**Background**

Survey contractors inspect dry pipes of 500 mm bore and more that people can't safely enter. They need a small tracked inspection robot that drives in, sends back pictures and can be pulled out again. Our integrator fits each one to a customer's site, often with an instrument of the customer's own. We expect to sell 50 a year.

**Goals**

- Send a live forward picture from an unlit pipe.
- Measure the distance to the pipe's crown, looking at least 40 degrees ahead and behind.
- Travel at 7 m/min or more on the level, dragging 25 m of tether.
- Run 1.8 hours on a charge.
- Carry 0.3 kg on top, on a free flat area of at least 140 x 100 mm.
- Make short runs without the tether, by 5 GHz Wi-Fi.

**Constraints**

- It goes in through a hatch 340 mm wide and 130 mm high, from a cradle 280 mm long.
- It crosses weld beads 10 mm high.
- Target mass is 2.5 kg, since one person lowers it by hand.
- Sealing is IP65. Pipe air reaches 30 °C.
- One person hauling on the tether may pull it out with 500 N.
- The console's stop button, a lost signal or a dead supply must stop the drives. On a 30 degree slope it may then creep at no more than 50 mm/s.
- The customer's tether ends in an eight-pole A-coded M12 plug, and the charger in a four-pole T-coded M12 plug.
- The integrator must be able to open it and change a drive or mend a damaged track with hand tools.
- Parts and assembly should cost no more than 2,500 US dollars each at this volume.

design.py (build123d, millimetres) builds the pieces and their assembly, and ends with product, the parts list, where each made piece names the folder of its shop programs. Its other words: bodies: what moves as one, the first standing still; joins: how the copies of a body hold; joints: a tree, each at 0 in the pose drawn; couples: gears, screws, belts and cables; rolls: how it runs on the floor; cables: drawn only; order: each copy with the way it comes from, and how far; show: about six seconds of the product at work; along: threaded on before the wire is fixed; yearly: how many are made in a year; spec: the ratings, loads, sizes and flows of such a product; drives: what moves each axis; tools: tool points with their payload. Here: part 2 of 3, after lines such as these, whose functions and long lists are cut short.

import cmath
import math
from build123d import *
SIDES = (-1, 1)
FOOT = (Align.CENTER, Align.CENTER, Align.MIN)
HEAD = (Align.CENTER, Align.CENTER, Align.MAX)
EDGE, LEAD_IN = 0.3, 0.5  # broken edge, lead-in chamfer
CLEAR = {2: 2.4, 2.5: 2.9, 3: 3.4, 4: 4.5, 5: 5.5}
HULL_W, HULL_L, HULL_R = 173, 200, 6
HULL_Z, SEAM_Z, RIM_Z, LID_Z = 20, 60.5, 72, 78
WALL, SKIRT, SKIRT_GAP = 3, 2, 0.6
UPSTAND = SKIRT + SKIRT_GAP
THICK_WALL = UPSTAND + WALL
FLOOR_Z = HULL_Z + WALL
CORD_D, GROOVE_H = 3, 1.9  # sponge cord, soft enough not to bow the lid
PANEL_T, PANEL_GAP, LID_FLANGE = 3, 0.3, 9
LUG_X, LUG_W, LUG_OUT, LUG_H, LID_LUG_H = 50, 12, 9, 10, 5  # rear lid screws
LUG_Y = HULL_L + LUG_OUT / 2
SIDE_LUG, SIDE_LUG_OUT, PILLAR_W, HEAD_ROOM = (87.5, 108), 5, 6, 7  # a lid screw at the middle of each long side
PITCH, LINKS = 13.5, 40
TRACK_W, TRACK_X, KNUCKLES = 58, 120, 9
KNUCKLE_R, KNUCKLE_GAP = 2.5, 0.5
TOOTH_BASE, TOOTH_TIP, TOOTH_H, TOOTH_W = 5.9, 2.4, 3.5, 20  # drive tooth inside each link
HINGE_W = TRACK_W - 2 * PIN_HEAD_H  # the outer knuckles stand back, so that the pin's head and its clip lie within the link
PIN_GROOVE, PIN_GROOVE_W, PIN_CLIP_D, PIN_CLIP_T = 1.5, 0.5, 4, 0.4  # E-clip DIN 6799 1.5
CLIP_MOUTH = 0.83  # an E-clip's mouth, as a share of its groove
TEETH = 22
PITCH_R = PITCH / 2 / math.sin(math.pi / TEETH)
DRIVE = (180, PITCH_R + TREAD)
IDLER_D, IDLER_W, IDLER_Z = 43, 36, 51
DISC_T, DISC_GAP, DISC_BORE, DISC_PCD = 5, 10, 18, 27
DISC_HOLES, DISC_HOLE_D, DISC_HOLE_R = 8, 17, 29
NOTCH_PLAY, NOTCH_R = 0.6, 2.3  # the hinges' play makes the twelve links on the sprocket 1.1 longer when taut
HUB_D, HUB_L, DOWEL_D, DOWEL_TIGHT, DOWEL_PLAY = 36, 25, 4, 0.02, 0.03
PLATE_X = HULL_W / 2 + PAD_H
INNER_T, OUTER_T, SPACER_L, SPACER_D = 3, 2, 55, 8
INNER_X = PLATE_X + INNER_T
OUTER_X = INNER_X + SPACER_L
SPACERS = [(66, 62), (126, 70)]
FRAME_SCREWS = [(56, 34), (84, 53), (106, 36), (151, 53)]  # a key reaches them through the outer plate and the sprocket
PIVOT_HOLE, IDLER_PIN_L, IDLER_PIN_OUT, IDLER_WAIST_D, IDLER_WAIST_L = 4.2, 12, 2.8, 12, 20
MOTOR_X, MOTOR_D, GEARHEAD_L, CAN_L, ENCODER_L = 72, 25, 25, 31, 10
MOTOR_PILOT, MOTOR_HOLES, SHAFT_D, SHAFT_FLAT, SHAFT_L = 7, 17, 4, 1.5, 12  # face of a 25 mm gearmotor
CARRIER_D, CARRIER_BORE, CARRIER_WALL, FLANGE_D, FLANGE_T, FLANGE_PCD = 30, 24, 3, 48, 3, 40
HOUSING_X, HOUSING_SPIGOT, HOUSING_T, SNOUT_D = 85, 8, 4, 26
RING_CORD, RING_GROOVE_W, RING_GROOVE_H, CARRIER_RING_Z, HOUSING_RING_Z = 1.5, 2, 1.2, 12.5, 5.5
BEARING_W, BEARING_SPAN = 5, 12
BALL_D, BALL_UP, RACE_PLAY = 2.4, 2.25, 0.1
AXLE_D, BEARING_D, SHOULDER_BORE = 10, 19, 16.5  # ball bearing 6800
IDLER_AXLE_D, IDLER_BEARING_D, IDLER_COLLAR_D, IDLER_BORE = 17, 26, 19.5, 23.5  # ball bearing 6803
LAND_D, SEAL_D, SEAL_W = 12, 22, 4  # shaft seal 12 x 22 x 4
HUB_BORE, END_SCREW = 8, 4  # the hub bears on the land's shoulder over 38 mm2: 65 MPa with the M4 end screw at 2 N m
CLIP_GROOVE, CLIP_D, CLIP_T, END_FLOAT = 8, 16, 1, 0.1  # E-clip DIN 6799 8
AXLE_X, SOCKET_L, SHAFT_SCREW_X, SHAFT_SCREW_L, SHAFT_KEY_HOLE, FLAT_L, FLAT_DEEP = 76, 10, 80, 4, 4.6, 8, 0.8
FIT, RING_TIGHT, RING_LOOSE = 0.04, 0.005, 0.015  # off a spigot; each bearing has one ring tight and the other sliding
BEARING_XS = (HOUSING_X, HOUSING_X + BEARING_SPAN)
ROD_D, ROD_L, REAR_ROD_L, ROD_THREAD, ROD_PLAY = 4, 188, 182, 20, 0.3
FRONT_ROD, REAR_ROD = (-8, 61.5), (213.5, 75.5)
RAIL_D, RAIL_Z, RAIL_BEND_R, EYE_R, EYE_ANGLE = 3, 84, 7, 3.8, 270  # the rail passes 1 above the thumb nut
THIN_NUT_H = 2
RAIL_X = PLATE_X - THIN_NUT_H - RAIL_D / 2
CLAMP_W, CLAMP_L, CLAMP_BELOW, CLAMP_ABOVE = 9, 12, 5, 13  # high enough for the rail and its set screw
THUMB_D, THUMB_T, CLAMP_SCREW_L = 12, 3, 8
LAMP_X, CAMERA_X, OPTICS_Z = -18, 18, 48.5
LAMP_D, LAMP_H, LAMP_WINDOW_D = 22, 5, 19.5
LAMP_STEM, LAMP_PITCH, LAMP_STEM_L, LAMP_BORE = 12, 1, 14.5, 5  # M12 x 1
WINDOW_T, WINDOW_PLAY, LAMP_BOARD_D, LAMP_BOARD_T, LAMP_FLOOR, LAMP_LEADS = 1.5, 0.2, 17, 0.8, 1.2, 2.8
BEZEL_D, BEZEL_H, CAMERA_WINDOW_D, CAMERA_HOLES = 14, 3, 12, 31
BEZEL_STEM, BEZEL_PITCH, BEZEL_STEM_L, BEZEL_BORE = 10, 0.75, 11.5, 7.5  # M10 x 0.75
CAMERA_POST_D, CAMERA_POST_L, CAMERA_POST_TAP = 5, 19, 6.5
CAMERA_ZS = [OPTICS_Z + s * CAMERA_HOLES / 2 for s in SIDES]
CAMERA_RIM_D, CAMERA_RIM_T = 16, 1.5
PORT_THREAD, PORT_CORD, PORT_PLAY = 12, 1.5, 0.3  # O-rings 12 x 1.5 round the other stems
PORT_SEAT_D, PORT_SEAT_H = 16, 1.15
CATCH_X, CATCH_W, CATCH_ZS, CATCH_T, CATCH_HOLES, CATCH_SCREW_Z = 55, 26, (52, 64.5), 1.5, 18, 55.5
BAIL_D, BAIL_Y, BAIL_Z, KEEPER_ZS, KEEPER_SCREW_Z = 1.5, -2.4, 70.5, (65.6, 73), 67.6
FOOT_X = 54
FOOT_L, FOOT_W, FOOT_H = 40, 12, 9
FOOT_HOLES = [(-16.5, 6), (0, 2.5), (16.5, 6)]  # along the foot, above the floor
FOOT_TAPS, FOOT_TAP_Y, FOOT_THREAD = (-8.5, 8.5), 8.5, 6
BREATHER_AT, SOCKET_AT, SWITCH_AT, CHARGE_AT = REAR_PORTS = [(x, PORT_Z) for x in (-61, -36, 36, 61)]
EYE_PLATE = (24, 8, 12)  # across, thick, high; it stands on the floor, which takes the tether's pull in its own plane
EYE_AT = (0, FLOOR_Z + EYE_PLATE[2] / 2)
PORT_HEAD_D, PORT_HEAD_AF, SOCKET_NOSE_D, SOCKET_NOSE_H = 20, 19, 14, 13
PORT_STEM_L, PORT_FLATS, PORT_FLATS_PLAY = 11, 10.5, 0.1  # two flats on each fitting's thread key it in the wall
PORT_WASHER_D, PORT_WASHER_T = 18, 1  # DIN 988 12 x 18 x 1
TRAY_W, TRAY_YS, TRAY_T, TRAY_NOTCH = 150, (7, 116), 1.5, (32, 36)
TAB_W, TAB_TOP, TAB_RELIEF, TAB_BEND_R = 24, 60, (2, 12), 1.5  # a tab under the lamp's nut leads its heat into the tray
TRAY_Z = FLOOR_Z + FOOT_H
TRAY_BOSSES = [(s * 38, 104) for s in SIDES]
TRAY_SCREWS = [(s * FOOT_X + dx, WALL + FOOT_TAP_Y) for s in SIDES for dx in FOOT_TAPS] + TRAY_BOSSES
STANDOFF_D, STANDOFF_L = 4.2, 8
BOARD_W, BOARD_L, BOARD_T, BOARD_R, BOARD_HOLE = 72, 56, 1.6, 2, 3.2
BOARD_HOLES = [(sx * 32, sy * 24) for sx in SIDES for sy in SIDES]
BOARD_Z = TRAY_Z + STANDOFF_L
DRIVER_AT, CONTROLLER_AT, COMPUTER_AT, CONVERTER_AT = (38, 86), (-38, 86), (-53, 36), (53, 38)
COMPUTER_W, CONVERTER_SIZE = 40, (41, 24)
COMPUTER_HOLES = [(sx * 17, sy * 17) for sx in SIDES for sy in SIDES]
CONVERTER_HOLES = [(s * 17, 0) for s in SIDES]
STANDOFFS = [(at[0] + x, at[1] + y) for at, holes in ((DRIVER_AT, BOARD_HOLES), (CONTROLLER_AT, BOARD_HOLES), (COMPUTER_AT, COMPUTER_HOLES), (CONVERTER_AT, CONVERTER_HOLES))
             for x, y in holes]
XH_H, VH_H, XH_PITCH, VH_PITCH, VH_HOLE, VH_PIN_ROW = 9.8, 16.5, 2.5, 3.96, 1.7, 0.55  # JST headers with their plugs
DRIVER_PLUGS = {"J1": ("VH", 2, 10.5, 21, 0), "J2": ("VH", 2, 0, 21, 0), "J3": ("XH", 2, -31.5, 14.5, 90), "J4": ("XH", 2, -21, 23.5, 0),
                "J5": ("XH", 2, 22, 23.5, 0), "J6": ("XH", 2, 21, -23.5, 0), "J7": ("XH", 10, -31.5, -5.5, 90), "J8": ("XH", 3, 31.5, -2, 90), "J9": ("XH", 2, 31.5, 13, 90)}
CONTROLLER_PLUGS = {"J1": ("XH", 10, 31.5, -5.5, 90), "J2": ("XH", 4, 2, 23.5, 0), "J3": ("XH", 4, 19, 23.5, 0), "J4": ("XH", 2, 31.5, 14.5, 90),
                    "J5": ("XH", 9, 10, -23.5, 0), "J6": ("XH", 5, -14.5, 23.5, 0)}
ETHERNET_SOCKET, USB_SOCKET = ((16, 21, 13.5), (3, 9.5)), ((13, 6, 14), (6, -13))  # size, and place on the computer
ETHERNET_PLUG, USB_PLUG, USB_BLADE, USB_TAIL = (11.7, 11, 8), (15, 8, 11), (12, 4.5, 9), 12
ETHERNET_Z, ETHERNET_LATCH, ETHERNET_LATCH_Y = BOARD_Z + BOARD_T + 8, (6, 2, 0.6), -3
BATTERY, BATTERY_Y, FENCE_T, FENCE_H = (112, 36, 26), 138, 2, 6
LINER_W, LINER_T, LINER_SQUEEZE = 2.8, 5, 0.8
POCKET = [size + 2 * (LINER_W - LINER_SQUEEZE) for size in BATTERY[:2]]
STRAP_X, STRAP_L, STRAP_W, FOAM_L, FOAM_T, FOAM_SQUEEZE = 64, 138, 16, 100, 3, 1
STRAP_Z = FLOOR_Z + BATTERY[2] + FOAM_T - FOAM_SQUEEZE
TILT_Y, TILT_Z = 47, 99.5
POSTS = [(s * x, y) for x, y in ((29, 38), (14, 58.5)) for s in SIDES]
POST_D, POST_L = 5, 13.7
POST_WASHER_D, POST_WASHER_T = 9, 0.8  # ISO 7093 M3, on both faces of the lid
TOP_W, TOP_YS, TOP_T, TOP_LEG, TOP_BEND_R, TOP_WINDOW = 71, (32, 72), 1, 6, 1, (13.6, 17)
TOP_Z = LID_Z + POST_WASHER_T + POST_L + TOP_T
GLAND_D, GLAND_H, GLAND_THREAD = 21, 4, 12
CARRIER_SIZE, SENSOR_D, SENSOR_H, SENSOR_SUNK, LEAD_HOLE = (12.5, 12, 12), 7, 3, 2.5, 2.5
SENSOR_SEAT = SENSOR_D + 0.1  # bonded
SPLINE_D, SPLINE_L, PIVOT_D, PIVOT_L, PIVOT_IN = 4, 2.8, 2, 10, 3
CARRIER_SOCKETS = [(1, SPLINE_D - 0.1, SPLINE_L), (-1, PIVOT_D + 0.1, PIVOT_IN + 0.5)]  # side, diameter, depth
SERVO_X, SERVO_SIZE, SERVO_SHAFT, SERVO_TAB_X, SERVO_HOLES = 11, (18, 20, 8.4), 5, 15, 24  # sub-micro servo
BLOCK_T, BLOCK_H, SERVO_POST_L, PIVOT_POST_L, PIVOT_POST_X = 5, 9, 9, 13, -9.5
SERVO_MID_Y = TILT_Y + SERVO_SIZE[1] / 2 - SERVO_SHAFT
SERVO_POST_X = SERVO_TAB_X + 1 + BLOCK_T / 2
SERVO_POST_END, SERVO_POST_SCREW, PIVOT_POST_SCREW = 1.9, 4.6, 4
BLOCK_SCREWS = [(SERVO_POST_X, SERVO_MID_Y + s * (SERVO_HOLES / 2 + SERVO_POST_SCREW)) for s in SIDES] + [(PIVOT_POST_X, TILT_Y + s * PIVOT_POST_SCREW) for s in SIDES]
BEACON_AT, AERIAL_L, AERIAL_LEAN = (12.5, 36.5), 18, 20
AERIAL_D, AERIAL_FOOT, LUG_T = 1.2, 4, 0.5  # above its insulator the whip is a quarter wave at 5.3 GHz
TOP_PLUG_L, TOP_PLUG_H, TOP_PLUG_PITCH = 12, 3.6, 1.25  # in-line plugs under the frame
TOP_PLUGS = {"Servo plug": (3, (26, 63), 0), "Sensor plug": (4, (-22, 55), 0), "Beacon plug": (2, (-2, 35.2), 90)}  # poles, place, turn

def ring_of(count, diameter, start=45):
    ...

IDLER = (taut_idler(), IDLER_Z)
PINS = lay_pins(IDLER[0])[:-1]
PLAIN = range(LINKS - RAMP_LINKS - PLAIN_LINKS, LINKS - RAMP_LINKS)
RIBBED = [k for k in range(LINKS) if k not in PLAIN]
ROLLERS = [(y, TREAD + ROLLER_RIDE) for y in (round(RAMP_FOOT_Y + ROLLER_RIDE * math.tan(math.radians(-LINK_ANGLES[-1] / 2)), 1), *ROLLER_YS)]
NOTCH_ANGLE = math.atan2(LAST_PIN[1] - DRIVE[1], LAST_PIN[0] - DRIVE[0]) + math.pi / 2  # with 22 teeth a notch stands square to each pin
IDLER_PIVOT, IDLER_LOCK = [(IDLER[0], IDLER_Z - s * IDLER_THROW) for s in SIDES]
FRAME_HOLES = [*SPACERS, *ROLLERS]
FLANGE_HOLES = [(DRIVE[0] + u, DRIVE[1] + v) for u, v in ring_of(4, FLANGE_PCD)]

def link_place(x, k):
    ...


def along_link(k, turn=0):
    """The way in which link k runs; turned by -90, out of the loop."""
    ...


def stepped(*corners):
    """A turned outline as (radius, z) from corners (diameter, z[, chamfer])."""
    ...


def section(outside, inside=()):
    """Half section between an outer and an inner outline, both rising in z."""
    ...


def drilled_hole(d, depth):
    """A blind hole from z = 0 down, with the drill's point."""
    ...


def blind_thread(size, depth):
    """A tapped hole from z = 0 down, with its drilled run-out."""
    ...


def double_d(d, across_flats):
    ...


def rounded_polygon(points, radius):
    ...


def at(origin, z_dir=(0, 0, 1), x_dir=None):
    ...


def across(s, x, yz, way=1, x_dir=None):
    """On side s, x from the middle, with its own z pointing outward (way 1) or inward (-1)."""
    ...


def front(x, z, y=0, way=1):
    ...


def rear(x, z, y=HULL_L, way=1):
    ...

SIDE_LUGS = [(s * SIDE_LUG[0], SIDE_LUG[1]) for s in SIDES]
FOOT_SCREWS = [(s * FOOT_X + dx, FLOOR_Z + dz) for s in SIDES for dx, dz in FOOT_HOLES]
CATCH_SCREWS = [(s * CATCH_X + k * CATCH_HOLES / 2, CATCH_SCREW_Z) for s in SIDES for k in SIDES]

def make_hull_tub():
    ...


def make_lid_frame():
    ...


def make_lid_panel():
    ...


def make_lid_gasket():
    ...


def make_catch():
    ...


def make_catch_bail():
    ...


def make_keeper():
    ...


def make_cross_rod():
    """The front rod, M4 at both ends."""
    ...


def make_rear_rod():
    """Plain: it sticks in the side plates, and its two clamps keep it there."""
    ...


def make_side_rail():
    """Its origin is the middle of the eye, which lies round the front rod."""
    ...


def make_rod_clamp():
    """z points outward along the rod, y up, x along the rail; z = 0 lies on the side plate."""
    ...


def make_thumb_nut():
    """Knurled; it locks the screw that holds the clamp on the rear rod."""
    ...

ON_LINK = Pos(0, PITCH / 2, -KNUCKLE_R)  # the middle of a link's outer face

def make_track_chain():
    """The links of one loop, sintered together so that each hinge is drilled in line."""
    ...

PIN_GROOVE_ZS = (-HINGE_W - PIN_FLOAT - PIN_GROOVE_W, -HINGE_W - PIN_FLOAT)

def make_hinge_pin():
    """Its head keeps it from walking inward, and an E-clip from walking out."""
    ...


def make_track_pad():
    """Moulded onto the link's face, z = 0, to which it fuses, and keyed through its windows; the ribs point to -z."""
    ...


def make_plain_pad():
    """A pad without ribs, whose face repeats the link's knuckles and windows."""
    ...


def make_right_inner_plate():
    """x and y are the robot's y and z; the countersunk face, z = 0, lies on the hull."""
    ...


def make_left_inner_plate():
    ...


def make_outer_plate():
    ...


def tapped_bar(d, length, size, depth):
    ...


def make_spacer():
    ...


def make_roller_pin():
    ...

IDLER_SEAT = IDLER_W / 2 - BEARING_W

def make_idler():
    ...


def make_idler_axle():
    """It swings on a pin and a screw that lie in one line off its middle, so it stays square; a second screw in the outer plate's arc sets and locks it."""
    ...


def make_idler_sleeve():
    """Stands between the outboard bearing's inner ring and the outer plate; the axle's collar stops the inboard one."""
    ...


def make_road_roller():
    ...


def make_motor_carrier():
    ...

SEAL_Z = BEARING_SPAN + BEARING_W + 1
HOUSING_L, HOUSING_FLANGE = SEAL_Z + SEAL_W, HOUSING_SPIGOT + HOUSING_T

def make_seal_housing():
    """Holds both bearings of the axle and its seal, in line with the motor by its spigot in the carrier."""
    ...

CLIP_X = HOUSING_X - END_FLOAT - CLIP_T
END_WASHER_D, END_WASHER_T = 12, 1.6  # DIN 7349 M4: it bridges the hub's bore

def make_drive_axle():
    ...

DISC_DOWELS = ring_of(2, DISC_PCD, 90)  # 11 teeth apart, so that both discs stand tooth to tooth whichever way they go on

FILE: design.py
HUB_OUTSIDE = stepped((HUB_BORE + 2, -HUB_L / 2), (DISC_BORE - 0.1, -HUB_L / 2, LEAD_IN), (DISC_BORE - 0.1, -DISC_GAP / 2), (HUB_D, -DISC_GAP / 2, EDGE), (HUB_D, DISC_GAP / 2, EDGE),
                      (DISC_BORE - 0.1, DISC_GAP / 2), (DISC_BORE - 0.1, HUB_L / 2, LEAD_IN), (HUB_BORE + 2, HUB_L / 2))
HUB_INSIDE = stepped((HUB_BORE + 2, -HUB_L / 2), (HUB_BORE, -HUB_L / 2, LEAD_IN), (HUB_BORE, HUB_L / 2, LEAD_IN), (HUB_BORE + 2, HUB_L / 2))


def make_sprocket_hub():
    with BuildPart() as hub:
        revolve(section(HUB_OUTSIDE, HUB_INSIDE), Axis.Z)
        with Locations(*ring_of(4, DISC_PCD)):
            Hole(CLEAR[3] / 2)
        with Locations(*DISC_DOWELS):
            Hole((DOWEL_D - DOWEL_TIGHT) / 2)
        with Locations(at((0, 0, 0), (1, 0, 0))):
            Cylinder(2, HUB_D / 2, align=FOOT, mode=Mode.SUBTRACT)  # M4
    return hub.part


def make_sprocket_disc():
    seat = PITCH_R * math.cos(math.pi / TEETH) - KNUCKLE_R
    slope = (TOOTH_BASE - TOOTH_TIP) / 2 / TOOTH_H
    apex = seat - (TOOTH_BASE / 2 + NOTCH_PLAY) / slope
    with BuildSketch() as notch:
        Polygon((apex, 0), (seat + 1, -(seat + 1 - apex) * slope), (seat + 1, (seat + 1 - apex) * slope), align=None)
        fillet(notch.vertices().sort_by(Axis.X)[0], NOTCH_R)
    with BuildPart() as disc:
        with BuildSketch():
            Circle(seat - 0.05)
            with PolarLocations(0, TEETH):
                add(notch.sketch, mode=Mode.SUBTRACT)
            for places, d in (([(0, 0)], DISC_BORE), (ring_of(4, DISC_PCD), CLEAR[3]), (DISC_DOWELS, DOWEL_D + DOWEL_PLAY), (ring_of(DISC_HOLES, 2 * DISC_HOLE_R, 0), DISC_HOLE_D)):
                with Locations(*places):
                    Circle(d / 2, mode=Mode.SUBTRACT)
        extrude(amount=DISC_T)
    return disc.part


def make_gearmotor():
    with BuildPart() as motor:
        Cylinder(MOTOR_D / 2, GEARHEAD_L, align=HEAD)
        Cylinder(MOTOR_D / 2 - 0.3, GEARHEAD_L + CAN_L, align=HEAD)
        Cylinder(MOTOR_PILOT / 2 - FIT / 2, 2.5, align=FOOT)
        with Locations((0, 0, 2.5)):
            Cylinder(SHAFT_D / 2 + FIT / 2, 12, align=HEAD, mode=Mode.SUBTRACT)
        with Locations(*ring_of(2, MOTOR_HOLES, 0)):
            Cylinder(1.5, 6, align=HEAD, mode=Mode.SUBTRACT)
    return motor.part


def make_gearmotor_shaft():
    with BuildPart() as shaft:
        with BuildSketch():
            Circle(SHAFT_D / 2)
            with Locations((SHAFT_FLAT, 0)):
                Rectangle(SHAFT_D, SHAFT_D, align=(Align.MIN, Align.CENTER), mode=Mode.SUBTRACT)
        extrude(amount=SHAFT_L)
        with Locations((0, 0, 3.5)):
            Cylinder(SHAFT_D / 2, 12.9, align=HEAD)
    return shaft.part


def make_encoder():
    with BuildPart() as encoder:
        Cylinder(MOTOR_D / 2, ENCODER_L, align=HEAD)
        fillet(encoder.edges().group_by(Axis.Z)[0], 1.5)
    return encoder.part


def make_bearing_inner(bore):
    with BuildPart() as ring:
        Cylinder(bore / 2 + 1.45, BEARING_W, align=FOOT)
        Hole(bore / 2)
        with Locations((0, 0, BEARING_W / 2)):
            Torus(bore / 2 + BALL_UP, (BALL_D + RACE_PLAY) / 2, mode=Mode.SUBTRACT)
    return ring.part


def make_bearing_outer(bore, d):
    """With the balls and the two seals, which lie below its faces."""
    with BuildPart() as ring:
        revolve(section(stepped((d - 2.4, 0), (d, 0, EDGE), (d, BEARING_W, EDGE), (d - 2.4, BEARING_W)),
                        stepped((d - 2.4, 0.2), (bore + 3, 0.2), (bore + 3, BEARING_W - 0.2), (d - 2.4, BEARING_W - 0.2))), Axis.Z)
        with Locations((0, 0, BEARING_W / 2)):
            Torus(bore / 2 + BALL_UP, BALL_D / 2)
    return ring.part


def make_e_clip(groove, d, thick):
    """Open toward +y."""
    with BuildPart() as clip:
        with BuildSketch():
            Circle(d / 2)
            Circle(groove / 2, mode=Mode.SUBTRACT)
            Rectangle(CLIP_MOUTH * groove, d, align=(Align.CENTER, Align.MIN), mode=Mode.SUBTRACT)
        extrude(amount=thick)
    return clip.part


def make_lip_seal():
    r, lip = SEAL_D / 2, LAND_D / 2 - 0.25
    with BuildPart() as seal:
        revolve(section([(r, 0), (r, SEAL_W), (r - 1, SEAL_W), (r - 1, 1), (lip + 1.8, 1), (lip + 1.2, 3.4), (lip + 0.4, 3.4), (lip, 2.6), (lip + 1, 0)]), Axis.Z)
    return seal.part


# ---------------------------------------------------------------- lamp and camera

LAMP_OUTSIDE = stepped((LAMP_BORE, -LAMP_STEM_L), (LAMP_STEM, -LAMP_STEM_L, 0.7), (LAMP_STEM, 0), (LAMP_D, 0, EDGE), (LAMP_D, LAMP_H, EDGE), (LAMP_WINDOW_D, LAMP_H))
LAMP_INSIDE = stepped((LAMP_BORE, -LAMP_STEM_L), (LAMP_BORE, LAMP_FLOOR), (LAMP_BOARD_D + 0.6, LAMP_FLOOR), (LAMP_BOARD_D + 0.6, LAMP_H - WINDOW_T),
                      (LAMP_WINDOW_D, LAMP_H - WINDOW_T), (LAMP_WINDOW_D, LAMP_H))
BEZEL_OUTSIDE = stepped((BEZEL_BORE, -BEZEL_STEM_L), (BEZEL_STEM, -BEZEL_STEM_L, LEAD_IN), (BEZEL_STEM, 0), (BEZEL_D, 0, EDGE), (BEZEL_D, BEZEL_H, EDGE), (CAMERA_WINDOW_D, BEZEL_H))
BEZEL_INSIDE = stepped((BEZEL_BORE, -BEZEL_STEM_L), (BEZEL_BORE, 0), (CAMERA_WINDOW_D - 1.5, BEZEL_H - WINDOW_T), (CAMERA_WINDOW_D, BEZEL_H - WINDOW_T), (CAMERA_WINDOW_D, BEZEL_H))


def make_lamp_bezel():
    with BuildPart() as bezel:
        revolve(section(LAMP_OUTSIDE, LAMP_INSIDE), Axis.Z)
    return bezel.part


def make_camera_bezel():
    with BuildPart() as bezel:
        revolve(section(BEZEL_OUTSIDE, BEZEL_INSIDE), Axis.Z)
    return bezel.part


def disc(d, t):
    with BuildPart() as part:
        Cylinder(d / 2, t, align=FOOT)
    return part.part


def make_lamp_window():
    return disc(LAMP_WINDOW_D - WINDOW_PLAY, WINDOW_T)


def make_camera_window():
    return disc(CAMERA_WINDOW_D - WINDOW_PLAY, WINDOW_T)


def make_lamp_board():
    return disc(LAMP_BOARD_D, LAMP_BOARD_T)


def make_camera_post():
    return tapped_bar(CAMERA_POST_D, CAMERA_POST_L, 2.5, CAMERA_POST_TAP)


def make_camera():
    """Board camera with an M12 x 0.5 holder and a cone lens; z = 0 is the board's front face."""
    reach = THICK_WALL + CAMERA_POST_L
    with BuildPart() as camera:
        Box(24, CAMERA_HOLES + 6, 1.6, align=HEAD)
        Box(15, 15, 3.5, align=FOOT)
        Cylinder(7, reach - BEZEL_STEM_L - 1, align=FOOT)
        Cylinder(3.5, reach, align=FOOT)
        fillet(camera.edges().group_by(Axis.Z)[-1], 2.5)
        Box(11, 5, 6, align=HEAD)  # USB socket
        with Locations(*[(0, s * CAMERA_HOLES / 2) for s in SIDES]):
            Hole(CLEAR[2.5] / 2)
    return camera.part


# ---------------------------------------------------------------- inside

def make_tray_foot():
    """y = 0 lies on the front wall and z = 0 on the floor."""
    with BuildPart() as foot:
        Box(FOOT_L, FOOT_W, FOOT_H, align=(Align.CENTER, Align.MIN, Align.MIN))
        with Locations(*[front(*p) for p in FOOT_HOLES]):
            add(blind_thread(2, FOOT_THREAD), mode=Mode.SUBTRACT)
        with Locations(*[(x, FOOT_TAP_Y) for x in FOOT_TAPS]):
            Hole(1.5)  # M3
    return foot.part


TAB_ROOT = THICK_WALL + TRAY_T + TAB_BEND_R


def tray_plan(tab_end):
    """Flat, with the lamp's tab as far as tab_end."""
    (y0, y1), half, (left, right), (slit, root), (notch_x, notch_y) = TRAY_YS, TRAY_W / 2, [LAMP_X + s * TAB_W / 2 for s in SIDES], TAB_RELIEF, TRAY_NOTCH
    with BuildSketch() as s:
        add(rounded_polygon([(-half, y0), (left - slit, y0), (left - slit, root), (right, root), (right, notch_y), (notch_x, notch_y), (notch_x, y0), (half, y0), (half, y1), (-half, y1)], 1))
        with Locations((LAMP_X, tab_end)):
            Rectangle(TAB_W, root + slit - tab_end, align=(Align.CENTER, Align.MIN))
        with Locations(*[(x, y - 3) for x, y in (DRIVER_AT, CONTROLLER_AT)]):
            RectangleRounded(48, 28, 6, mode=Mode.SUBTRACT)
        for places, d in ((TRAY_SCREWS, CLEAR[3]), (STANDOFFS, STANDOFF_D)):
            with Locations(*places):
                Circle(d / 2, mode=Mode.SUBTRACT)
    return s.sketch


TAB_HOLE, TAB_BEND_Z = LAMP_STEM + 1, TRAY_T + TAB_BEND_R


def make_tray():
    with BuildPart() as tray:
        extrude(tray_plan(TAB_ROOT), TRAY_T)
        with BuildSketch(Plane.YZ.offset(LAMP_X)):
            with Locations((TAB_ROOT, TAB_BEND_Z)):
                Circle(TAB_BEND_Z)
                Circle(TAB_BEND_R, mode=Mode.SUBTRACT)
                Rectangle(TAB_BEND_Z, TAB_BEND_Z, align=Align.MAX, mode=Mode.INTERSECT)
            with Locations((THICK_WALL, TAB_BEND_Z)):
                Rectangle(TRAY_T, TAB_TOP - TRAY_Z - TAB_BEND_Z, align=Align.MIN)
        extrude(amount=TAB_W / 2, both=True)
        with Locations(front(LAMP_X, OPTICS_Z - TRAY_Z, THICK_WALL)):
            Hole(TAB_HOLE / 2, TRAY_T)
    return tray.part


def make_battery_strap():
    with BuildPart() as strap:
        with BuildSketch():
            RectangleRounded(STRAP_L, STRAP_W, 4)
            with GridLocations(2 * STRAP_X, 0, 2, 1):
                Circle(CLEAR[3] / 2, mode=Mode.SUBTRACT)
        extrude(amount=TRAY_T)
    return strap.part


def make_battery_foam():
    with BuildPart() as foam:
        with BuildSketch():
            RectangleRounded(FOAM_L, STRAP_W, 2)
        extrude(amount=FOAM_T)
    return foam.part


def make_battery_liner():
    """Takes up the scatter and the swelling of the pack in its pocket."""
    with BuildPart() as liner:
        with BuildSketch():
            RectangleRounded(*POCKET, 4)
            offset(amount=-LINER_W, mode=Mode.SUBTRACT)
        extrude(amount=LINER_T)
    return liner.part


def make_battery():
    with BuildPart() as battery:
        Box(*BATTERY, align=FOOT)
        fillet(battery.edges(), 2)
        with Locations((0, 4 - BATTERY[1] / 2, BATTERY[2])):
            Box(16, 0.6, 8, align=FOOT)  # pull tab
    return battery.part


def bare_board(width, length, holes):
    with BuildPart() as board:
        with BuildSketch():
            RectangleRounded(width, length, BOARD_R)
            with Locations(*holes):
                Circle(BOARD_HOLE / 2, mode=Mode.SUBTRACT)
        extrude(amount=BOARD_T)
    return board.part


def make_driver_board():
    card = bare_board(BOARD_W, BOARD_L, BOARD_HOLES)
    with BuildPart() as board:
        add(card)
        with Locations(*[(x, y + VH_PIN_ROW) for series, _, x, y, _ in DRIVER_PLUGS.values() if series == "VH"]):
            with GridLocations(VH_PITCH, 0, 2, 1):
                Hole(VH_HOLE / 2)
    return board.part


def make_controller_board():
    return bare_board(BOARD_W, BOARD_L, BOARD_HOLES)


def make_computer():
    with BuildPart() as computer:
        add(bare_board(COMPUTER_W, COMPUTER_W, COMPUTER_HOLES))
        for size, place in (ETHERNET_SOCKET, USB_SOCKET, ((5, 24, 8), (-12, 0)), ((9, 8, 1.2), (-1, -5.5))):  # then header and processor
            with Locations((*place, BOARD_T)):
                Box(*size, align=FOOT)
        with Locations((*USB_SOCKET[1], BOARD_T + USB_SOCKET[0][2])):
            Box(USB_BLADE[0], USB_BLADE[1] - 0.04, USB_BLADE[2], align=HEAD, mode=Mode.SUBTRACT)  # its sprung shell grips the plug
        with Locations((ETHERNET_SOCKET[1][0], COMPUTER_W / 2, ETHERNET_Z - BOARD_Z)):
            add(make_ethernet_plug(), mode=Mode.SUBTRACT)
    return computer.part


def make_usb_plug():
    """USB-A, angled: the lead leaves sideways under the lid."""
    with BuildPart() as plug:
        Box(*USB_PLUG, align=FOOT)
        fillet(plug.edges().group_by(Axis.Z)[-1], 1.5)
        Box(*USB_BLADE, align=HEAD)
        with Locations(at((0, 0, USB_PLUG[2] / 2), (1, 0, 0))):
            Cylinder(2.5, USB_TAIL, align=FOOT)
    return plug.part


def make_ethernet_plug():
    """RJ45; its origin is the socket's mouth."""
    with BuildPart() as plug:
        Box(ETHERNET_PLUG[0], 2 * ETHERNET_PLUG[1], ETHERNET_PLUG[2])
        with Locations((0, ETHERNET_LATCH_Y, ETHERNET_PLUG[2] / 2)):
            Box(*ETHERNET_LATCH, align=FOOT)
    return plug.part


def make_converter():
    with BuildPart() as converter:
        add(bare_board(*CONVERTER_SIZE, CONVERTER_HOLES))
        with Locations((0, 0, BOARD_T)):
            Box(10, 10, 6, align=FOOT)
            with GridLocations(19, 0, 2, 1):
                Cylinder(3.2, 8, align=FOOT)
            with GridLocations(0, 18, 1, 2):
                Box(7.4, 5.8, XH_H, align=FOOT)
    return converter.part


def make_plug(series, poles):
    """A JST header with its keyed plug in it."""
    length, width, high = (XH_PITCH * poles + 2.4, 5.8, XH_H) if series == "XH" else (VH_PITCH * poles, 8.5, VH_H)
    with BuildPart() as plug:
        Box(length, width, 0.7 * high, align=FOOT)
        Box(length - 1.6, width - 1.6, high, align=FOOT)
    return plug.part


def panel_fitting(head, head_h, nose_d, nose_h, tail):
    """The thread is round under the O-ring, and flatted from there on."""
    with BuildPart() as fitting:
        extrude(head, head_h)
        Cylinder(nose_d / 2, nose_h, align=FOOT)
        chamfer(fitting.edges().group_by(Axis.Z)[-1], LEAD_IN)
        Cylinder(PORT_THREAD / 2, PORT_SEAT_H - EDGE, align=HEAD)
        extrude(double_d(PORT_THREAD, PORT_FLATS), -PORT_STEM_L)
        Cylinder(4.5, tail, align=HEAD)
    return fitting.part


def make_panel_socket():
    """M12, for the tether and for the charger."""
    with BuildPart() as socket:
        add(panel_fitting(hexagon(PORT_HEAD_AF), 4, SOCKET_NOSE_D, SOCKET_NOSE_H, 17))
        with Locations((0, 0, SOCKET_NOSE_H)):
            Cylinder(5.5, 8, align=HEAD, mode=Mode.SUBTRACT)
            with Locations((0, 0, -1)):
                Cylinder(4, 7, align=HEAD)
    return socket.part


def make_charge_cap():
    with BuildPart() as cap:
        with Locations((0, 0, 2)):
            Cylinder(SOCKET_NOSE_D / 2 + 1.5, 10, align=HEAD)
        fillet(cap.edges().group_by(Axis.Z)[-1], 1)
        Cylinder(SOCKET_NOSE_D / 2 - 0.2, 8, align=HEAD, mode=Mode.SUBTRACT)
    return cap.part


def make_breather():
    """Its membrane lies under the cap, and breathes through four side ports."""
    with BuildPart() as breather:
        add(panel_fitting(hexagon(PORT_HEAD_AF), 3, 15, 7, PORT_STEM_L))
        with Locations((0, 0, 5)):
            with PolarLocations(7.5, 4):
                Box(3, 4, 1.5, mode=Mode.SUBTRACT)
        Cylinder(3, PORT_STEM_L, align=HEAD, mode=Mode.SUBTRACT)
    return breather.part


def make_switch():
    with BuildSketch() as bezel:
        Circle(PORT_HEAD_D / 2)
    return panel_fitting(bezel.sketch, 2, 9, 4, 20)


def make_recovery_eye():
    with BuildPart() as eye:
        Cylinder(2.5, 13, align=HEAD)
        Cylinder(6.5, 4, align=FOOT)
        with Locations(at((0, 0, 11.5), (0, 1, 0))):
            Torus(7.5, 2.2)
    return eye.part


def make_eye_plate():
    with BuildPart() as plate:
        Box(EYE_PLATE[0], EYE_PLATE[2], EYE_PLATE[1], align=FOOT)
        Hole(2.5)  # M5
    return plate.part


# ---------------------------------------------------------------- top mechanism

POST_OUTSIDE = stepped((3, 0), (POST_D, 0, EDGE), (POST_D, POST_L, EDGE), (3, POST_L))


def make_top_post():
    with BuildPart() as post:
        revolve(section(POST_OUTSIDE), Axis.Z)
    return post.part


def top_frame_plan(width):
    with BuildSketch() as s:
        with Locations((0, sum(TOP_YS) / 2)):
            Rectangle(width, TOP_YS[1] - TOP_YS[0])
        with Locations((0, TILT_Y)):
            RectangleRounded(*TOP_WINDOW, 1.5, mode=Mode.SUBTRACT)
        for places, d in ((POSTS, CLEAR[3]), (BLOCK_SCREWS, CLEAR[2]), ([BEACON_AT], 5.2)):
            with Locations(*places):
                Circle(d / 2, mode=Mode.SUBTRACT)
    return s.sketch


def make_top_frame():
    """z = 0 is its underside; both ends are folded down."""
    flat = TOP_W / 2 - TOP_T - TOP_BEND_R
    with BuildPart() as frame:
        extrude(top_frame_plan(2 * flat), TOP_T)
        with BuildSketch(Plane.XZ.offset(-TOP_YS[0])):
            with Locations((flat, -TOP_BEND_R)):
                Circle(TOP_BEND_R + TOP_T)
                Circle(TOP_BEND_R, mode=Mode.SUBTRACT)
                Rectangle(TOP_LEG, TOP_LEG, align=Align.MIN, mode=Mode.INTERSECT)
            with Locations((TOP_W / 2, -TOP_BEND_R)):
                Rectangle(TOP_T, TOP_LEG - TOP_T - TOP_BEND_R, align=Align.MAX)
            mirror(about=Plane.YZ)
        extrude(amount=TOP_YS[0] - TOP_YS[1])
    return frame.part

def make_servo_post():
    with BuildPart() as post:
        with Locations((0, -SERVO_POST_END)):
            Box(BLOCK_T, SERVO_POST_L, BLOCK_H, align=(Align.CENTER, Align.MIN, Align.MIN))
        with Locations(at((0, 0, TILT_Z - TOP_Z), (1, 0, 0)), (0, SERVO_POST_SCREW)):
            Hole(1)  # M2
    return post.part


def make_pivot_post():
    with BuildPart() as post:
        Box(BLOCK_T, PIVOT_POST_L, BLOCK_H, align=FOOT)
        with Locations(*[(0, s * PIVOT_POST_SCREW) for s in SIDES]):
            Hole(1)  # M2
        with Locations(at((0, 0, TILT_Z - TOP_Z), (1, 0, 0))):
            Hole(PIVOT_D / 2 - 0.01)
    return post.part


def make_sensor_carrier():
    wide, _, high = CARRIER_SIZE
    with BuildPart() as carrier:
        with BuildSketch():
            RectangleRounded(*CARRIER_SIZE[:2], 1)
        extrude(amount=high / 2, both=True)
        with Locations((0, 0, high / 2)):
            CounterBoreHole(LEAD_HOLE / 2, SENSOR_SEAT / 2, SENSOR_SUNK)
        for s, d, deep in CARRIER_SOCKETS:
            with Locations(at((s * wide / 2, 0, 0), (s, 0, 0))):
                add(drilled_hole(d, deep), mode=Mode.SUBTRACT)
    return carrier.part


def make_servo():
    """Its origin lies on the tilt axis, in the middle of the carrier."""
    deep, long, thick = SERVO_SIZE
    with BuildPart() as servo:
        with Locations((SERVO_X + deep / 2, SERVO_MID_Y - TILT_Y)):
            Box(deep, long, thick)
            fillet(servo.edges().filter_by(Axis.X), 0.8)
        with Locations((SERVO_TAB_X + 0.5, SERVO_MID_Y - TILT_Y)):
            Box(1, SERVO_HOLES + 4, thick - 2)
        with Locations(at((CARRIER_SIZE[0] / 2 + 0.5, 0, 0), (1, 0, 0))):
            Cylinder(3.6, SERVO_X, align=FOOT)
            Cylinder(SPLINE_D / 2 + FIT / 2, 6, align=FOOT, mode=Mode.SUBTRACT)
        with Locations(*[at((SERVO_TAB_X, SERVO_MID_Y - TILT_Y + s * SERVO_HOLES / 2, 0), (1, 0, 0)) for s in SIDES]):
            Hole(1.1)
    return servo.part


def make_servo_output():
    with BuildPart() as output:
        with Locations(at((CARRIER_SIZE[0] / 2 - SPLINE_L, 0, 0), (1, 0, 0))):
            Cylinder(SPLINE_D / 2, SPLINE_L + 6.4, align=FOOT)
    return output.part


def make_range_sensor():
    return disc(SENSOR_D, SENSOR_H)


def make_lid_gland():
    with BuildPart() as gland:
        Cylinder(GLAND_D / 2, GLAND_H, align=FOOT)
        fillet(gland.edges().group_by(Axis.Z)[-1], GLAND_H - 1)
        Cylinder(GLAND_THREAD / 2, 10, align=HEAD)
        Hole(2.3)
    return gland.part


def make_beacon():
    with BuildPart() as led:
        Cylinder(2.9, 1, align=FOOT)
        Cylinder(2.5, 8.6, align=FOOT)
        fillet(led.edges().group_by(Axis.Z)[-1], 2.4)
        with GridLocations(2.5, 0, 2, 1):
            Box(0.5, 0.5, 4, align=HEAD)
    return led.part


AERIAL_AXIS = Location((0, -4.5, 1), (0, -AERIAL_LEAN, 0))


def make_aerial():
    """The whip, moulded into its insulator."""
    with BuildPart() as whip:
        with Locations(AERIAL_AXIS * Pos(0, 0, 1)):
            Cylinder(AERIAL_D / 2, AERIAL_L - 1, align=FOOT)
    return whip.part


def make_aerial_base():
    """Lug and insulator, with a U.FL jack: the core feeds the whip, and the screen goes to the frame as its ground plane."""
    with BuildPart() as base:
        Cylinder(3, LUG_T, align=FOOT)
        with Locations((0, -4)):
            Box(3.4, 4, LUG_T, align=FOOT)
        with Locations((0, -4.6)):
            Box(3.4, 2.8, 2, align=FOOT)
        with Locations(AERIAL_AXIS):
            Cylinder(1.3, AERIAL_FOOT, align=FOOT)
        add(make_aerial(), mode=Mode.SUBTRACT)
        Cylinder(1.6, LUG_T, align=FOOT, mode=Mode.SUBTRACT)
    return base.part


def make_top_plug(poles):
    """An in-line socket with its keyed plug in it."""
    with BuildPart() as plug:
        Box(TOP_PLUG_PITCH * poles + 2.4, 0.7 * TOP_PLUG_L, TOP_PLUG_H, align=HEAD)
        with Locations((0, 0, -TOP_PLUG_H / 2)):
            Box(TOP_PLUG_PITCH * poles + 1, TOP_PLUG_L, TOP_PLUG_H - 1)
    return plug.part


# ---------------------------------------------------------------- standard parts

def hexagon(across_flats, z=0):
    with BuildSketch(Plane.XY.offset(z)) as s:
        RegularPolygon(across_flats / 2, 6, major_radius=False)
    return s.sketch


def make_screw(standard, d, length):
    """The origin is the middle of the face that bears; the shank points to -z."""
    head_d, head_h, key = {
        "ISO4762": {2: (3.8, 2, 1.5), 2.5: (4.5, 2.5, 2), 3: (5.5, 3, 2.5), 4: (7, 4, 3)}, "ISO7380": {2.5: (4.7, 1.4, 1.5), 3: (5.7, 1.65, 2), 4: (7.6, 2.2, 2.5)},
        "ISO7045": {2: (4, 1.6, 0)}, "ISO7046": {2: (3.8, 0, 0)}, "ISO10642": {3: (6.72, 0, 2)}, "ISO4026": {3: (0, 0, 1.5), 4: (0, 0, 2)},
    }[standard][d]
    with BuildPart() as screw:
        Cylinder(d / 2, length, align=HEAD)
        chamfer(screw.edges().group_by(Axis.Z)[0], 0.12 * d)
        if standard == "ISO4762":
            Cylinder(head_d / 2, head_h, align=FOOT)
            chamfer(screw.edges().group_by(Axis.Z)[-1], 0.08 * d)
        elif standard in ("ISO10642", "ISO7046"):
            Cone(d / 2, head_d / 2, (head_d - d) / 2, align=HEAD)
        elif head_h:
            with BuildSketch(Plane.XZ):
                with BuildLine():
                    Polyline((0.24 * head_d, head_h), (0, head_h), (0, 0), (head_d / 2, 0), (head_d / 2, 0.2 * head_h))
                    SagittaArc((0.24 * head_d, head_h), (head_d / 2, 0.2 * head_h), 0.04 * head_d)
                make_face()
            revolve(axis=Axis.Z)
        if key:
            extrude(hexagon(key, head_h), -0.4 * d, mode=Mode.SUBTRACT)
        else:
            with Locations((0, 0, head_h)):
                with PolarLocations(0, 2, angular_range=180):
                    Box(d, 0.25 * d, 0.45 * d, align=HEAD, mode=Mode.SUBTRACT)
    return screw.part


def make_nut(d, across_flats, high, collar=0):
    with BuildPart() as nut:
        Cylinder(across_flats * 0.58, high, align=FOOT)
        chamfer(nut.edges().filter_by(GeomType.CIRCLE), 0.06 * across_flats)
        extrude(hexagon(across_flats), high, mode=Mode.INTERSECT)
        if collar:
            Cylinder(across_flats * 0.46, high + collar, align=FOOT)
        Hole(d / 2)
    return nut.part


def make_flange_nut():
    body = make_nut(4, 7, 4.5)
    with BuildPart() as nut:
        add(body)
        revolve(section([(2, 0), (5, 0), (5, 0.8), (3.4, 1.7), (2, 1.7)]), Axis.Z)
    return nut.part


def make_sleeve(bore, d, length, align=FOOT):
    with BuildPart() as sleeve:
        Cylinder(d / 2, length, align=align)
        Hole(bore / 2)
    return sleeve.part


def make_o_ring(bore, cord):
    with BuildPart() as ring:
        Torus((bore + cord) / 2, cord / 2)
    return ring.part


def make_dowel(d, length):
    with BuildPart() as pin:
        Cylinder(d / 2, length, align=FOOT)
        chamfer(pin.edges().filter_by(GeomType.CIRCLE), 0.1 * d)
    return pin.part


# ---------------------------------------------------------------- assembly

UP, DOWN, FORWARD, BACK, LEFT, RIGHT = (0, 0, 1), (0, 0, -1), (0, -1, 0), (0, 1, 0), (-1, 0, 0), (1, 0, 0)
NOTCH_WAY = (0, math.cos(NOTCH_ANGLE), math.sin(NOTCH_ANGLE))
DISC_BOLTS, DISC_PINS = [[(DRIVE[0] + u, DRIVE[1] + v) for u, v in ring_of(count, DISC_PCD, start + math.degrees(NOTCH_ANGLE))] for count, start in ((4, 45), (2, 90))]
DISC_OUT = DISC_GAP / 2 + DISC_T
PIN_HEAD_X = TRACK_X + HINGE_W / 2
BOARD_TOP = BOARD_Z + BOARD_T
USB_AT = (COMPUTER_AT[0] + USB_SOCKET[1][0], COMPUTER_AT[1] + USB_SOCKET[1][1], BOARD_TOP + USB_SOCKET[0][2])
ETHERNET_AT = (COMPUTER_AT[0] + ETHERNET_SOCKET[1][0], COMPUTER_AT[1] + COMPUTER_W / 2, ETHERNET_Z)
CLAMP_SCREW_X, CLAMP_SCREW_Y = PLATE_X - CLAMP_W / 2, REAR_ROD[0] - ROD_D / 2 - CLAMP_SCREW_L
PLUGS = [(board, ref, series, poles, (origin[0] + x, origin[1] + y), turn)
         for board, origin, plugs in (("Driver board", DRIVER_AT, DRIVER_PLUGS), ("Controller board", CONTROLLER_AT, CONTROLLER_PLUGS))
         for ref, (series, poles, x, y, turn) in plugs.items()]


def plug_places(series, poles):
    return [Location((*xy, BOARD_TOP), (0, 0, turn)) for _, _, kind, count, xy, turn in PLUGS if (kind, count) == (series, poles)]


def both(x, places, way=1, x_dir=None):
    return [across(s, x, p, way, x_dir) for s in SIDES for p in places]


def on_flat(x, height):
    """Where the top of a set screw lies, on both drive axles."""
    return [at(Vector(s * x, *DRIVE) + Vector(NOTCH_WAY) * height, NOTCH_WAY) for s in SIDES]


def put(piece, places):
    return [place * piece for place in places]


if __name__ == "__main__":
    button_m3x6, button_m3x8, sunk_m3x10 = make_screw("ISO7380", 3, 6), make_screw("ISO7380", 3, 8), make_screw("ISO10642", 3, 10)
    cap_m2x6 = make_screw("ISO4762", 2, 6)
    cap_m3x10, button_m4x10 = make_screw("ISO4762", 3, 10), make_screw("ISO7380", 4, 10)
    drive_bearings = [across(s, x, DRIVE) for s in SIDES for x in BEARING_XS]
    idler_bearings = [across(s, x, IDLER) for s in SIDES for x in (TRACK_X - IDLER_W / 2, TRACK_X + IDLER_SEAT)]
    catches = [front(s * CATCH_X, 0) for s in SIDES]
    port_ring, in_seat = make_o_ring(PORT_THREAD, PORT_CORD), Pos(0, 0, -PORT_SEAT_H / 2)
    top_plugs = {name: Location((*place, TOP_Z - TOP_T), (0, 0, turn)) for name, (_, place, turn) in TOP_PLUGS.items()}
    tilt = Location((0, TILT_Y, TILT_Z))
    assembly = Compound(children=[
        Location() * make_hull_tub(),  # Hull tub-1
        *put(make_sleeve(4, 5, 8, HEAD), both(PLATE_X, FRAME_SCREWS)),  # Frame insert
        *put(make_sleeve(3, 4, 5, HEAD), [front(*p) for p in CATCH_SCREWS] + [at((*p, TRAY_Z)) for p in TRAY_BOSSES] + [at((s * x, y, z)) for x, y, z in ((STRAP_X, BATTERY_Y, STRAP_Z), (LUG_X, LUG_Y, SEAM_Z), (*SIDE_LUG, SEAM_Z)) for s in SIDES]),  # Hull insert
        Location((0, 0, RIM_Z - GROOVE_H / 2)) * make_lid_gasket(),  # Lid gasket-1
        Location() * make_lid_frame(),  # Lid frame-1
        Location((0, 0, LID_Z - PANEL_T)) * make_lid_panel(),  # Lid panel-1
        *put(cap_m3x10, [at((s * LUG_X, LUG_Y, SEAM_Z + LID_LUG_H)) for s in SIDES]),  # Lid screw
        *put(make_screw("ISO4762", 3, 20), [at((*p, LID_Z - PANEL_T)) for p in SIDE_LUGS]),  # Side lid screw
        *put(make_catch(), catches),  # Catch
        *put(make_catch_bail(), catches),  # Catch bail
        *put(make_keeper(), catches),  # Keeper
        *put(button_m3x6, [front(*p, -CATCH_T) for p in CATCH_SCREWS]),  # Catch screw
        *put(make_screw("ISO7046", 2, 5), [rear(s * CATCH_X, KEEPER_SCREW_Z, SKIRT - 0.1) for s in SIDES]),  # Keeper screw

        across(1, 0, FRONT_ROD) * make_cross_rod(),  # Cross rod-1
        across(1, 0, REAR_ROD) * make_rear_rod(),  # Rear rod-1
        *put(make_nut(4, 7, 3.2), both(INNER_X, [FRONT_ROD])),  # Rod nut
        *put(make_nut(4, 7, THIN_NUT_H), both(PLATE_X, [FRONT_ROD], -1)),  # Rod thin nut
        *put(make_flange_nut(), both(RAIL_X - RAIL_D / 2, [FRONT_ROD], -1)),  # Flange nut
        *put(make_side_rail(), [at((s * RAIL_X, *FRONT_ROD), (1, 0, 0)) for s in SIDES]),  # Side rail
        *put(make_rod_clamp(), [across(s, PLATE_X, REAR_ROD, 1, (0, s, 0)) for s in SIDES]),  # Rod clamp
        *put(make_thumb_nut(), [front(s * CLAMP_SCREW_X, REAR_ROD[1], REAR_ROD[0] - CLAMP_L / 2) for s in SIDES]),  # Thumb nut
        *put(make_screw("ISO7380", 4, CLAMP_SCREW_L), [front(s * CLAMP_SCREW_X, REAR_ROD[1], CLAMP_SCREW_Y) for s in SIDES]),  # Clamp screw
        *put(make_screw("ISO4026", 3, 3), [at((s * RAIL_X, REAR_ROD[0], RAIL_Z + RAIL_D / 2 + 3)) for s in SIDES]),  # Rail set screw

        at((-INNER_X, 0, 0), (1, 0, 0)) * make_left_inner_plate(),  # Left inner plate-1
        at((PLATE_X, 0, 0), (1, 0, 0)) * make_right_inner_plate(),  # Right inner plate-1
        *put(make_outer_plate(), [at((x, 0, 0), (1, 0, 0)) for x in (-OUTER_X - OUTER_T, OUTER_X)]),  # Outer plate
        *put(make_spacer(), both(INNER_X, SPACERS)),  # Spacer
        *put(make_roller_pin(), both(INNER_X, ROLLERS)),  # Roller pin
        *put(sunk_m3x10, both(PLATE_X, FRAME_HOLES, -1)),  # Inner plate screw
        *put(button_m3x8, both(OUTER_X + OUTER_T, FRAME_HOLES)),  # Outer plate screw
        *put(make_screw("ISO4762", 4, 10), both(INNER_X, FRAME_SCREWS)),  # Frame screw
        *put(make_road_roller(), both(TRACK_X, ROLLERS)),  # Road roller
        *put(make_idler(), both(TRACK_X, [IDLER])),  # Idler
        *put(make_idler_axle(), both(TRACK_X, [IDLER], 1, UP)),  # Idler axle
        *put(make_idler_sleeve(), both(OUTER_X, [IDLER], -1)),  # Idler sleeve
        *put(make_dowel(DOWEL_D, IDLER_PIN_L), both(INNER_X - IDLER_PIN_OUT, [IDLER_PIVOT])),  # Idler pin
        *put(make_bearing_inner(IDLER_AXLE_D), idler_bearings),  # Idler bearing inner
        *put(make_bearing_outer(IDLER_AXLE_D, IDLER_BEARING_D), idler_bearings),  # Idler bearing outer
        *put(button_m4x10, both(OUTER_X + OUTER_T, [IDLER_PIVOT])),  # Idler pivot screw
        *put(make_sleeve(4.3, 9, 0.8), both(OUTER_X + OUTER_T, [IDLER_LOCK])),  # Idler washer
        *put(button_m4x10, both(OUTER_X + OUTER_T + 0.8, [IDLER_LOCK])),  # Idler lock screw

        *put(make_gearmotor(), both(MOTOR_X, [DRIVE])),  # Gearmotor
        *put(make_gearmotor_shaft(), both(MOTOR_X, [DRIVE], 1, NOTCH_WAY)),  # Gearmotor shaft
        *put(make_encoder(), both(MOTOR_X - GEARHEAD_L - CAN_L, [DRIVE])),  # Encoder
        *put(make_motor_carrier(), both(MOTOR_X, [DRIVE])),  # Motor carrier
        *put(make_screw("ISO4762", 3, 8), both(MOTOR_X + CARRIER_WALL, [(DRIVE[0] + s * MOTOR_HOLES / 2, DRIVE[1]) for s in SIDES])),  # Motor screw
        *put(make_o_ring(CARRIER_D - RING_GROOVE_H - RING_CORD, RING_CORD), both(MOTOR_X + CARRIER_RING_Z, [DRIVE])),  # Carrier O-ring
        *put(make_seal_housing(), both(HOUSING_X, [DRIVE])),  # Seal housing
        *put(make_o_ring(CARRIER_BORE - RING_GROOVE_H - RING_CORD, RING_CORD), both(HOUSING_X + HOUSING_RING_Z, [DRIVE])),  # Housing O-ring
        *put(cap_m3x10, both(HOUSING_X + HOUSING_FLANGE, FLANGE_HOLES)),  # Flange screw
        *put(make_lip_seal(), both(HOUSING_X + SEAL_Z, [DRIVE])),  # Lip seal
        *put(make_bearing_inner(AXLE_D), drive_bearings),  # Drive bearing inner
        *put(make_bearing_outer(AXLE_D, BEARING_D), drive_bearings),  # Drive bearing outer
        *put(make_drive_axle(), both(AXLE_X, [DRIVE], 1, NOTCH_WAY)),  # Drive axle
        *put(make_e_clip(CLIP_GROOVE, CLIP_D, CLIP_T), [across(s, CLIP_X, DRIVE, 1, (0, -s, 0)) for s in SIDES]),  # Axle clip
        *put(make_screw("ISO4026", 4, SHAFT_SCREW_L), on_flat(SHAFT_SCREW_X, SHAFT_FLAT + SHAFT_SCREW_L)),  # Shaft set screw
        *put(make_sprocket_hub(), both(TRACK_X, [DRIVE], 1, NOTCH_WAY)),  # Sprocket hub
        *put(make_dowel(DOWEL_D, 2 * DISC_OUT), both(TRACK_X - DISC_OUT, DISC_PINS)),  # Sprocket dowel
        *put(make_sprocket_disc(), [across(s, x, DRIVE, 1, NOTCH_WAY) for s in SIDES for x in (TRACK_X - DISC_OUT, TRACK_X + DISC_GAP / 2)]),  # Sprocket disc
        *put(make_screw("ISO7380", 3, 25), both(TRACK_X - DISC_OUT, DISC_BOLTS, -1)),  # Sprocket bolt
        *put(make_nut(3, 5.5, 2.4, 1.6), both(TRACK_X + DISC_OUT, DISC_BOLTS)),  # Sprocket nut
        *put(make_screw("ISO4026", 4, 10), on_flat(TRACK_X, HUB_BORE / 2 - FLAT_DEEP + 10)),  # Hub set screw
        *put(make_sleeve(4.3, END_WASHER_D, END_WASHER_T), both(TRACK_X + HUB_L / 2, [DRIVE])),  # Axle end washer
        *put(make_screw("ISO4762", END_SCREW, 10), both(TRACK_X + HUB_L / 2 + END_WASHER_T, [DRIVE])),  # Axle end screw

        *put(make_track_chain(), [Location((s * TRACK_X, 0, 0)) for s in SIDES]),  # Track chain
        *put(make_hinge_pin(), both(PIN_HEAD_X, PINS)),  # Hinge pin
        *put(make_e_clip(PIN_GROOVE, PIN_CLIP_D, PIN_CLIP_T), [across(s, PIN_HEAD_X + PIN_GROOVE_ZS[0], PINS[k], 1, tuple(s * v for v in along_link(k))) for s in SIDES for k in range(LINKS)]),  # Pin clip
        *put(make_track_pad(), [link_place(s * TRACK_X, k) * ON_LINK for s in SIDES for k in RIBBED]),  # Track pad
        *put(make_plain_pad(), [link_place(s * TRACK_X, k) * ON_LINK for s in SIDES for k in PLAIN]),  # Plain pad

        front(LAMP_X, OPTICS_Z) * make_lamp_bezel(),  # Lamp bezel-1
        front(LAMP_X, OPTICS_Z, -LAMP_FLOOR) * make_lamp_board(),  # Lamp board-1
        front(LAMP_X, OPTICS_Z, WINDOW_T - LAMP_H) * make_lamp_window(),  # Lamp window-1
        front(LAMP_X, OPTICS_Z) * in_seat * port_ring,  # Lamp O-ring-1
        rear(LAMP_X, OPTICS_Z, THICK_WALL + TRAY_T) * make_nut(LAMP_STEM, 18, 6),  # Lamp nut-1
        front(CAMERA_X, OPTICS_Z) * make_camera_bezel(),  # Camera bezel-1
        front(CAMERA_X, OPTICS_Z, WINDOW_T - BEZEL_H) * make_camera_window(),  # Camera window-1
        front(CAMERA_X, OPTICS_Z) * make_sleeve(BEZEL_STEM + 0.2, CAMERA_RIM_D, CAMERA_RIM_T, HEAD),  # Camera seal-1
        rear(CAMERA_X, OPTICS_Z, THICK_WALL) * make_nut(BEZEL_STEM, 16, 5),  # Camera nut-1
        *put(make_camera_post(), [rear(CAMERA_X, z, THICK_WALL) for z in CAMERA_ZS]),  # Camera post
        front(CAMERA_X, CAMERA_ZS[0]) * make_screw("ISO7380", 2.5, 10),  # Lower camera screw-1
        front(CAMERA_X, CAMERA_ZS[1], UPSTAND) * make_screw("ISO7380", 2.5, 8),  # Upper camera screw-1
        front(CAMERA_X, OPTICS_Z, THICK_WALL + CAMERA_POST_L) * make_camera(),  # Camera-1
        *put(make_screw("ISO4762", 2.5, 6), [rear(CAMERA_X, z, THICK_WALL + CAMERA_POST_L + 1.6) for z in CAMERA_ZS]),  # Camera board screw

        rear(*BREATHER_AT) * make_breather(),  # Breather-1
        rear(*SOCKET_AT) * make_panel_socket(),  # Tether socket-1
        rear(*SWITCH_AT) * make_switch(),  # Main switch-1
        rear(*CHARGE_AT) * make_panel_socket(),  # Charge socket-1
        rear(*CHARGE_AT, HULL_L + SOCKET_NOSE_H) * make_charge_cap(),  # Charge cap-1
        *put(port_ring, [rear(*p) * in_seat for p in REAR_PORTS]),  # Panel O-ring
        *put(make_sleeve(PORT_THREAD + 0.1, PORT_WASHER_D, PORT_WASHER_T), [front(*p, HULL_L - THICK_WALL) for p in REAR_PORTS]),  # Panel washer
        *put(make_nut(PORT_THREAD, 14, 3), [front(*p, HULL_L - THICK_WALL - PORT_WASHER_T) for p in REAR_PORTS]),  # Panel nut
        rear(*EYE_AT) * make_recovery_eye(),  # Recovery eye-1
        front(*EYE_AT, HULL_L - THICK_WALL) * make_eye_plate(),  # Eye plate-1

        *put(make_tray_foot(), [Location((s * FOOT_X, WALL, FLOOR_Z)) for s in SIDES]),  # Tray foot
        *put(make_screw("ISO7045", 2, 8), [front(*p) for p in FOOT_SCREWS]),  # Foot screw
        Location((0, 0, TRAY_Z)) * make_tray(),  # Tray-1
        *put(button_m3x6, [at((*p, TRAY_Z + TRAY_T)) for p in TRAY_SCREWS]),  # Tray screw
        *put(make_sleeve(3, STANDOFF_D, STANDOFF_L), [at((*p, TRAY_Z)) for p in STANDOFFS]),  # Standoff
        Location((*DRIVER_AT, BOARD_Z)) * make_driver_board(),  # Driver board-1
        Location((*CONTROLLER_AT, BOARD_Z)) * make_controller_board(),  # Controller board-1
        Location((*COMPUTER_AT, BOARD_Z)) * make_computer(),  # Computer-1
        Location(USB_AT) * make_usb_plug(),  # USB plug-1
        Location(ETHERNET_AT) * make_ethernet_plug(),  # Ethernet plug-1
        Location((*CONVERTER_AT, BOARD_Z)) * make_converter(),  # Converter-1
        *put(button_m3x6, [at((*p, BOARD_TOP)) for p in STANDOFFS]),  # Board screw
        *put(make_plug("VH", 2), plug_places("VH", 2)),  # Plug VH2
        *put(make_plug("XH", 2), plug_places("XH", 2)),  # Plug XH2
        *put(make_plug("XH", 3), plug_places("XH", 3)),  # Plug XH3
        *put(make_plug("XH", 4), plug_places("XH", 4)),  # Plug XH4
        *put(make_plug("XH", 5), plug_places("XH", 5)),  # Plug XH5
        *put(make_plug("XH", 9), plug_places("XH", 9)),  # Plug XH9
        *put(make_plug("XH", 10), plug_places("XH", 10)),  # Plug XH10
        Location((0, BATTERY_Y, FLOOR_Z)) * make_battery_liner(),  # Battery liner-1
        Location((0, BATTERY_Y, FLOOR_Z)) * make_battery(),  # Battery-1
        Location((0, BATTERY_Y, STRAP_Z - FOAM_T)) * make_battery_foam(),  # Battery foam-1
        Location((0, BATTERY_Y, STRAP_Z)) * make_battery_strap(),  # Battery strap-1
        *put(button_m3x6, [at((s * STRAP_X, BATTERY_Y, STRAP_Z + TRAY_T)) for s in SIDES]),  # Strap screw

        Location((0, TILT_Y, LID_Z)) * make_lid_gland(),  # Lid gland-1
        at((0, TILT_Y, LID_Z - PANEL_T), DOWN) * make_nut(GLAND_THREAD, 18, 6),  # Gland nut-1
        *put(make_sleeve(3.2, POST_WASHER_D, POST_WASHER_T), [at((*p, z), way) for z, way in ((LID_Z, UP), (LID_Z - PANEL_T, DOWN)) for p in POSTS]),  # Post washer
        *put(make_top_post(), [at((*p, LID_Z + POST_WASHER_T)) for p in POSTS]),  # Top post
        *put(make_screw("ISO7380", 3, 10), [at((*p, LID_Z - PANEL_T - POST_WASHER_T), DOWN) for p in POSTS]),  # Post screw
        Location((0, 0, TOP_Z - TOP_T)) * make_top_frame(),  # Top frame-1
        *put(button_m3x6, [at((*p, TOP_Z + LUG_T * (p == POSTS[1]))) for p in POSTS]),  # Top frame screw
        Location((*POSTS[1], TOP_Z)) * make_aerial(),  # Aerial-1
        Location((*POSTS[1], TOP_Z)) * make_aerial_base(),  # Aerial base-1
        top_plugs["Servo plug"] * make_top_plug(TOP_PLUGS["Servo plug"][0]),  # Servo plug-1
        top_plugs["Sensor plug"] * make_top_plug(TOP_PLUGS["Sensor plug"][0]),  # Sensor plug-1
        top_plugs["Beacon plug"] * make_top_plug(TOP_PLUGS["Beacon plug"][0]),  # Beacon plug-1
        at((*BEACON_AT, TOP_Z + 1), DOWN) * make_beacon(),  # Beacon LED-1
        *put(make_servo_post(), [at((SERVO_POST_X, SERVO_MID_Y + s * SERVO_HOLES / 2, TOP_Z), UP, (s, 0, 0)) for s in SIDES]),  # Servo post
        Location((PIVOT_POST_X, TILT_Y, TOP_Z)) * make_pivot_post(),  # Pivot post-1

        *put(cap_m2x6, [at((*p, TOP_Z - TOP_T), DOWN) for p in BLOCK_SCREWS]),  # Block screw
        tilt * make_servo(),  # Servo-1
        tilt * make_servo_output(),  # Servo output-1
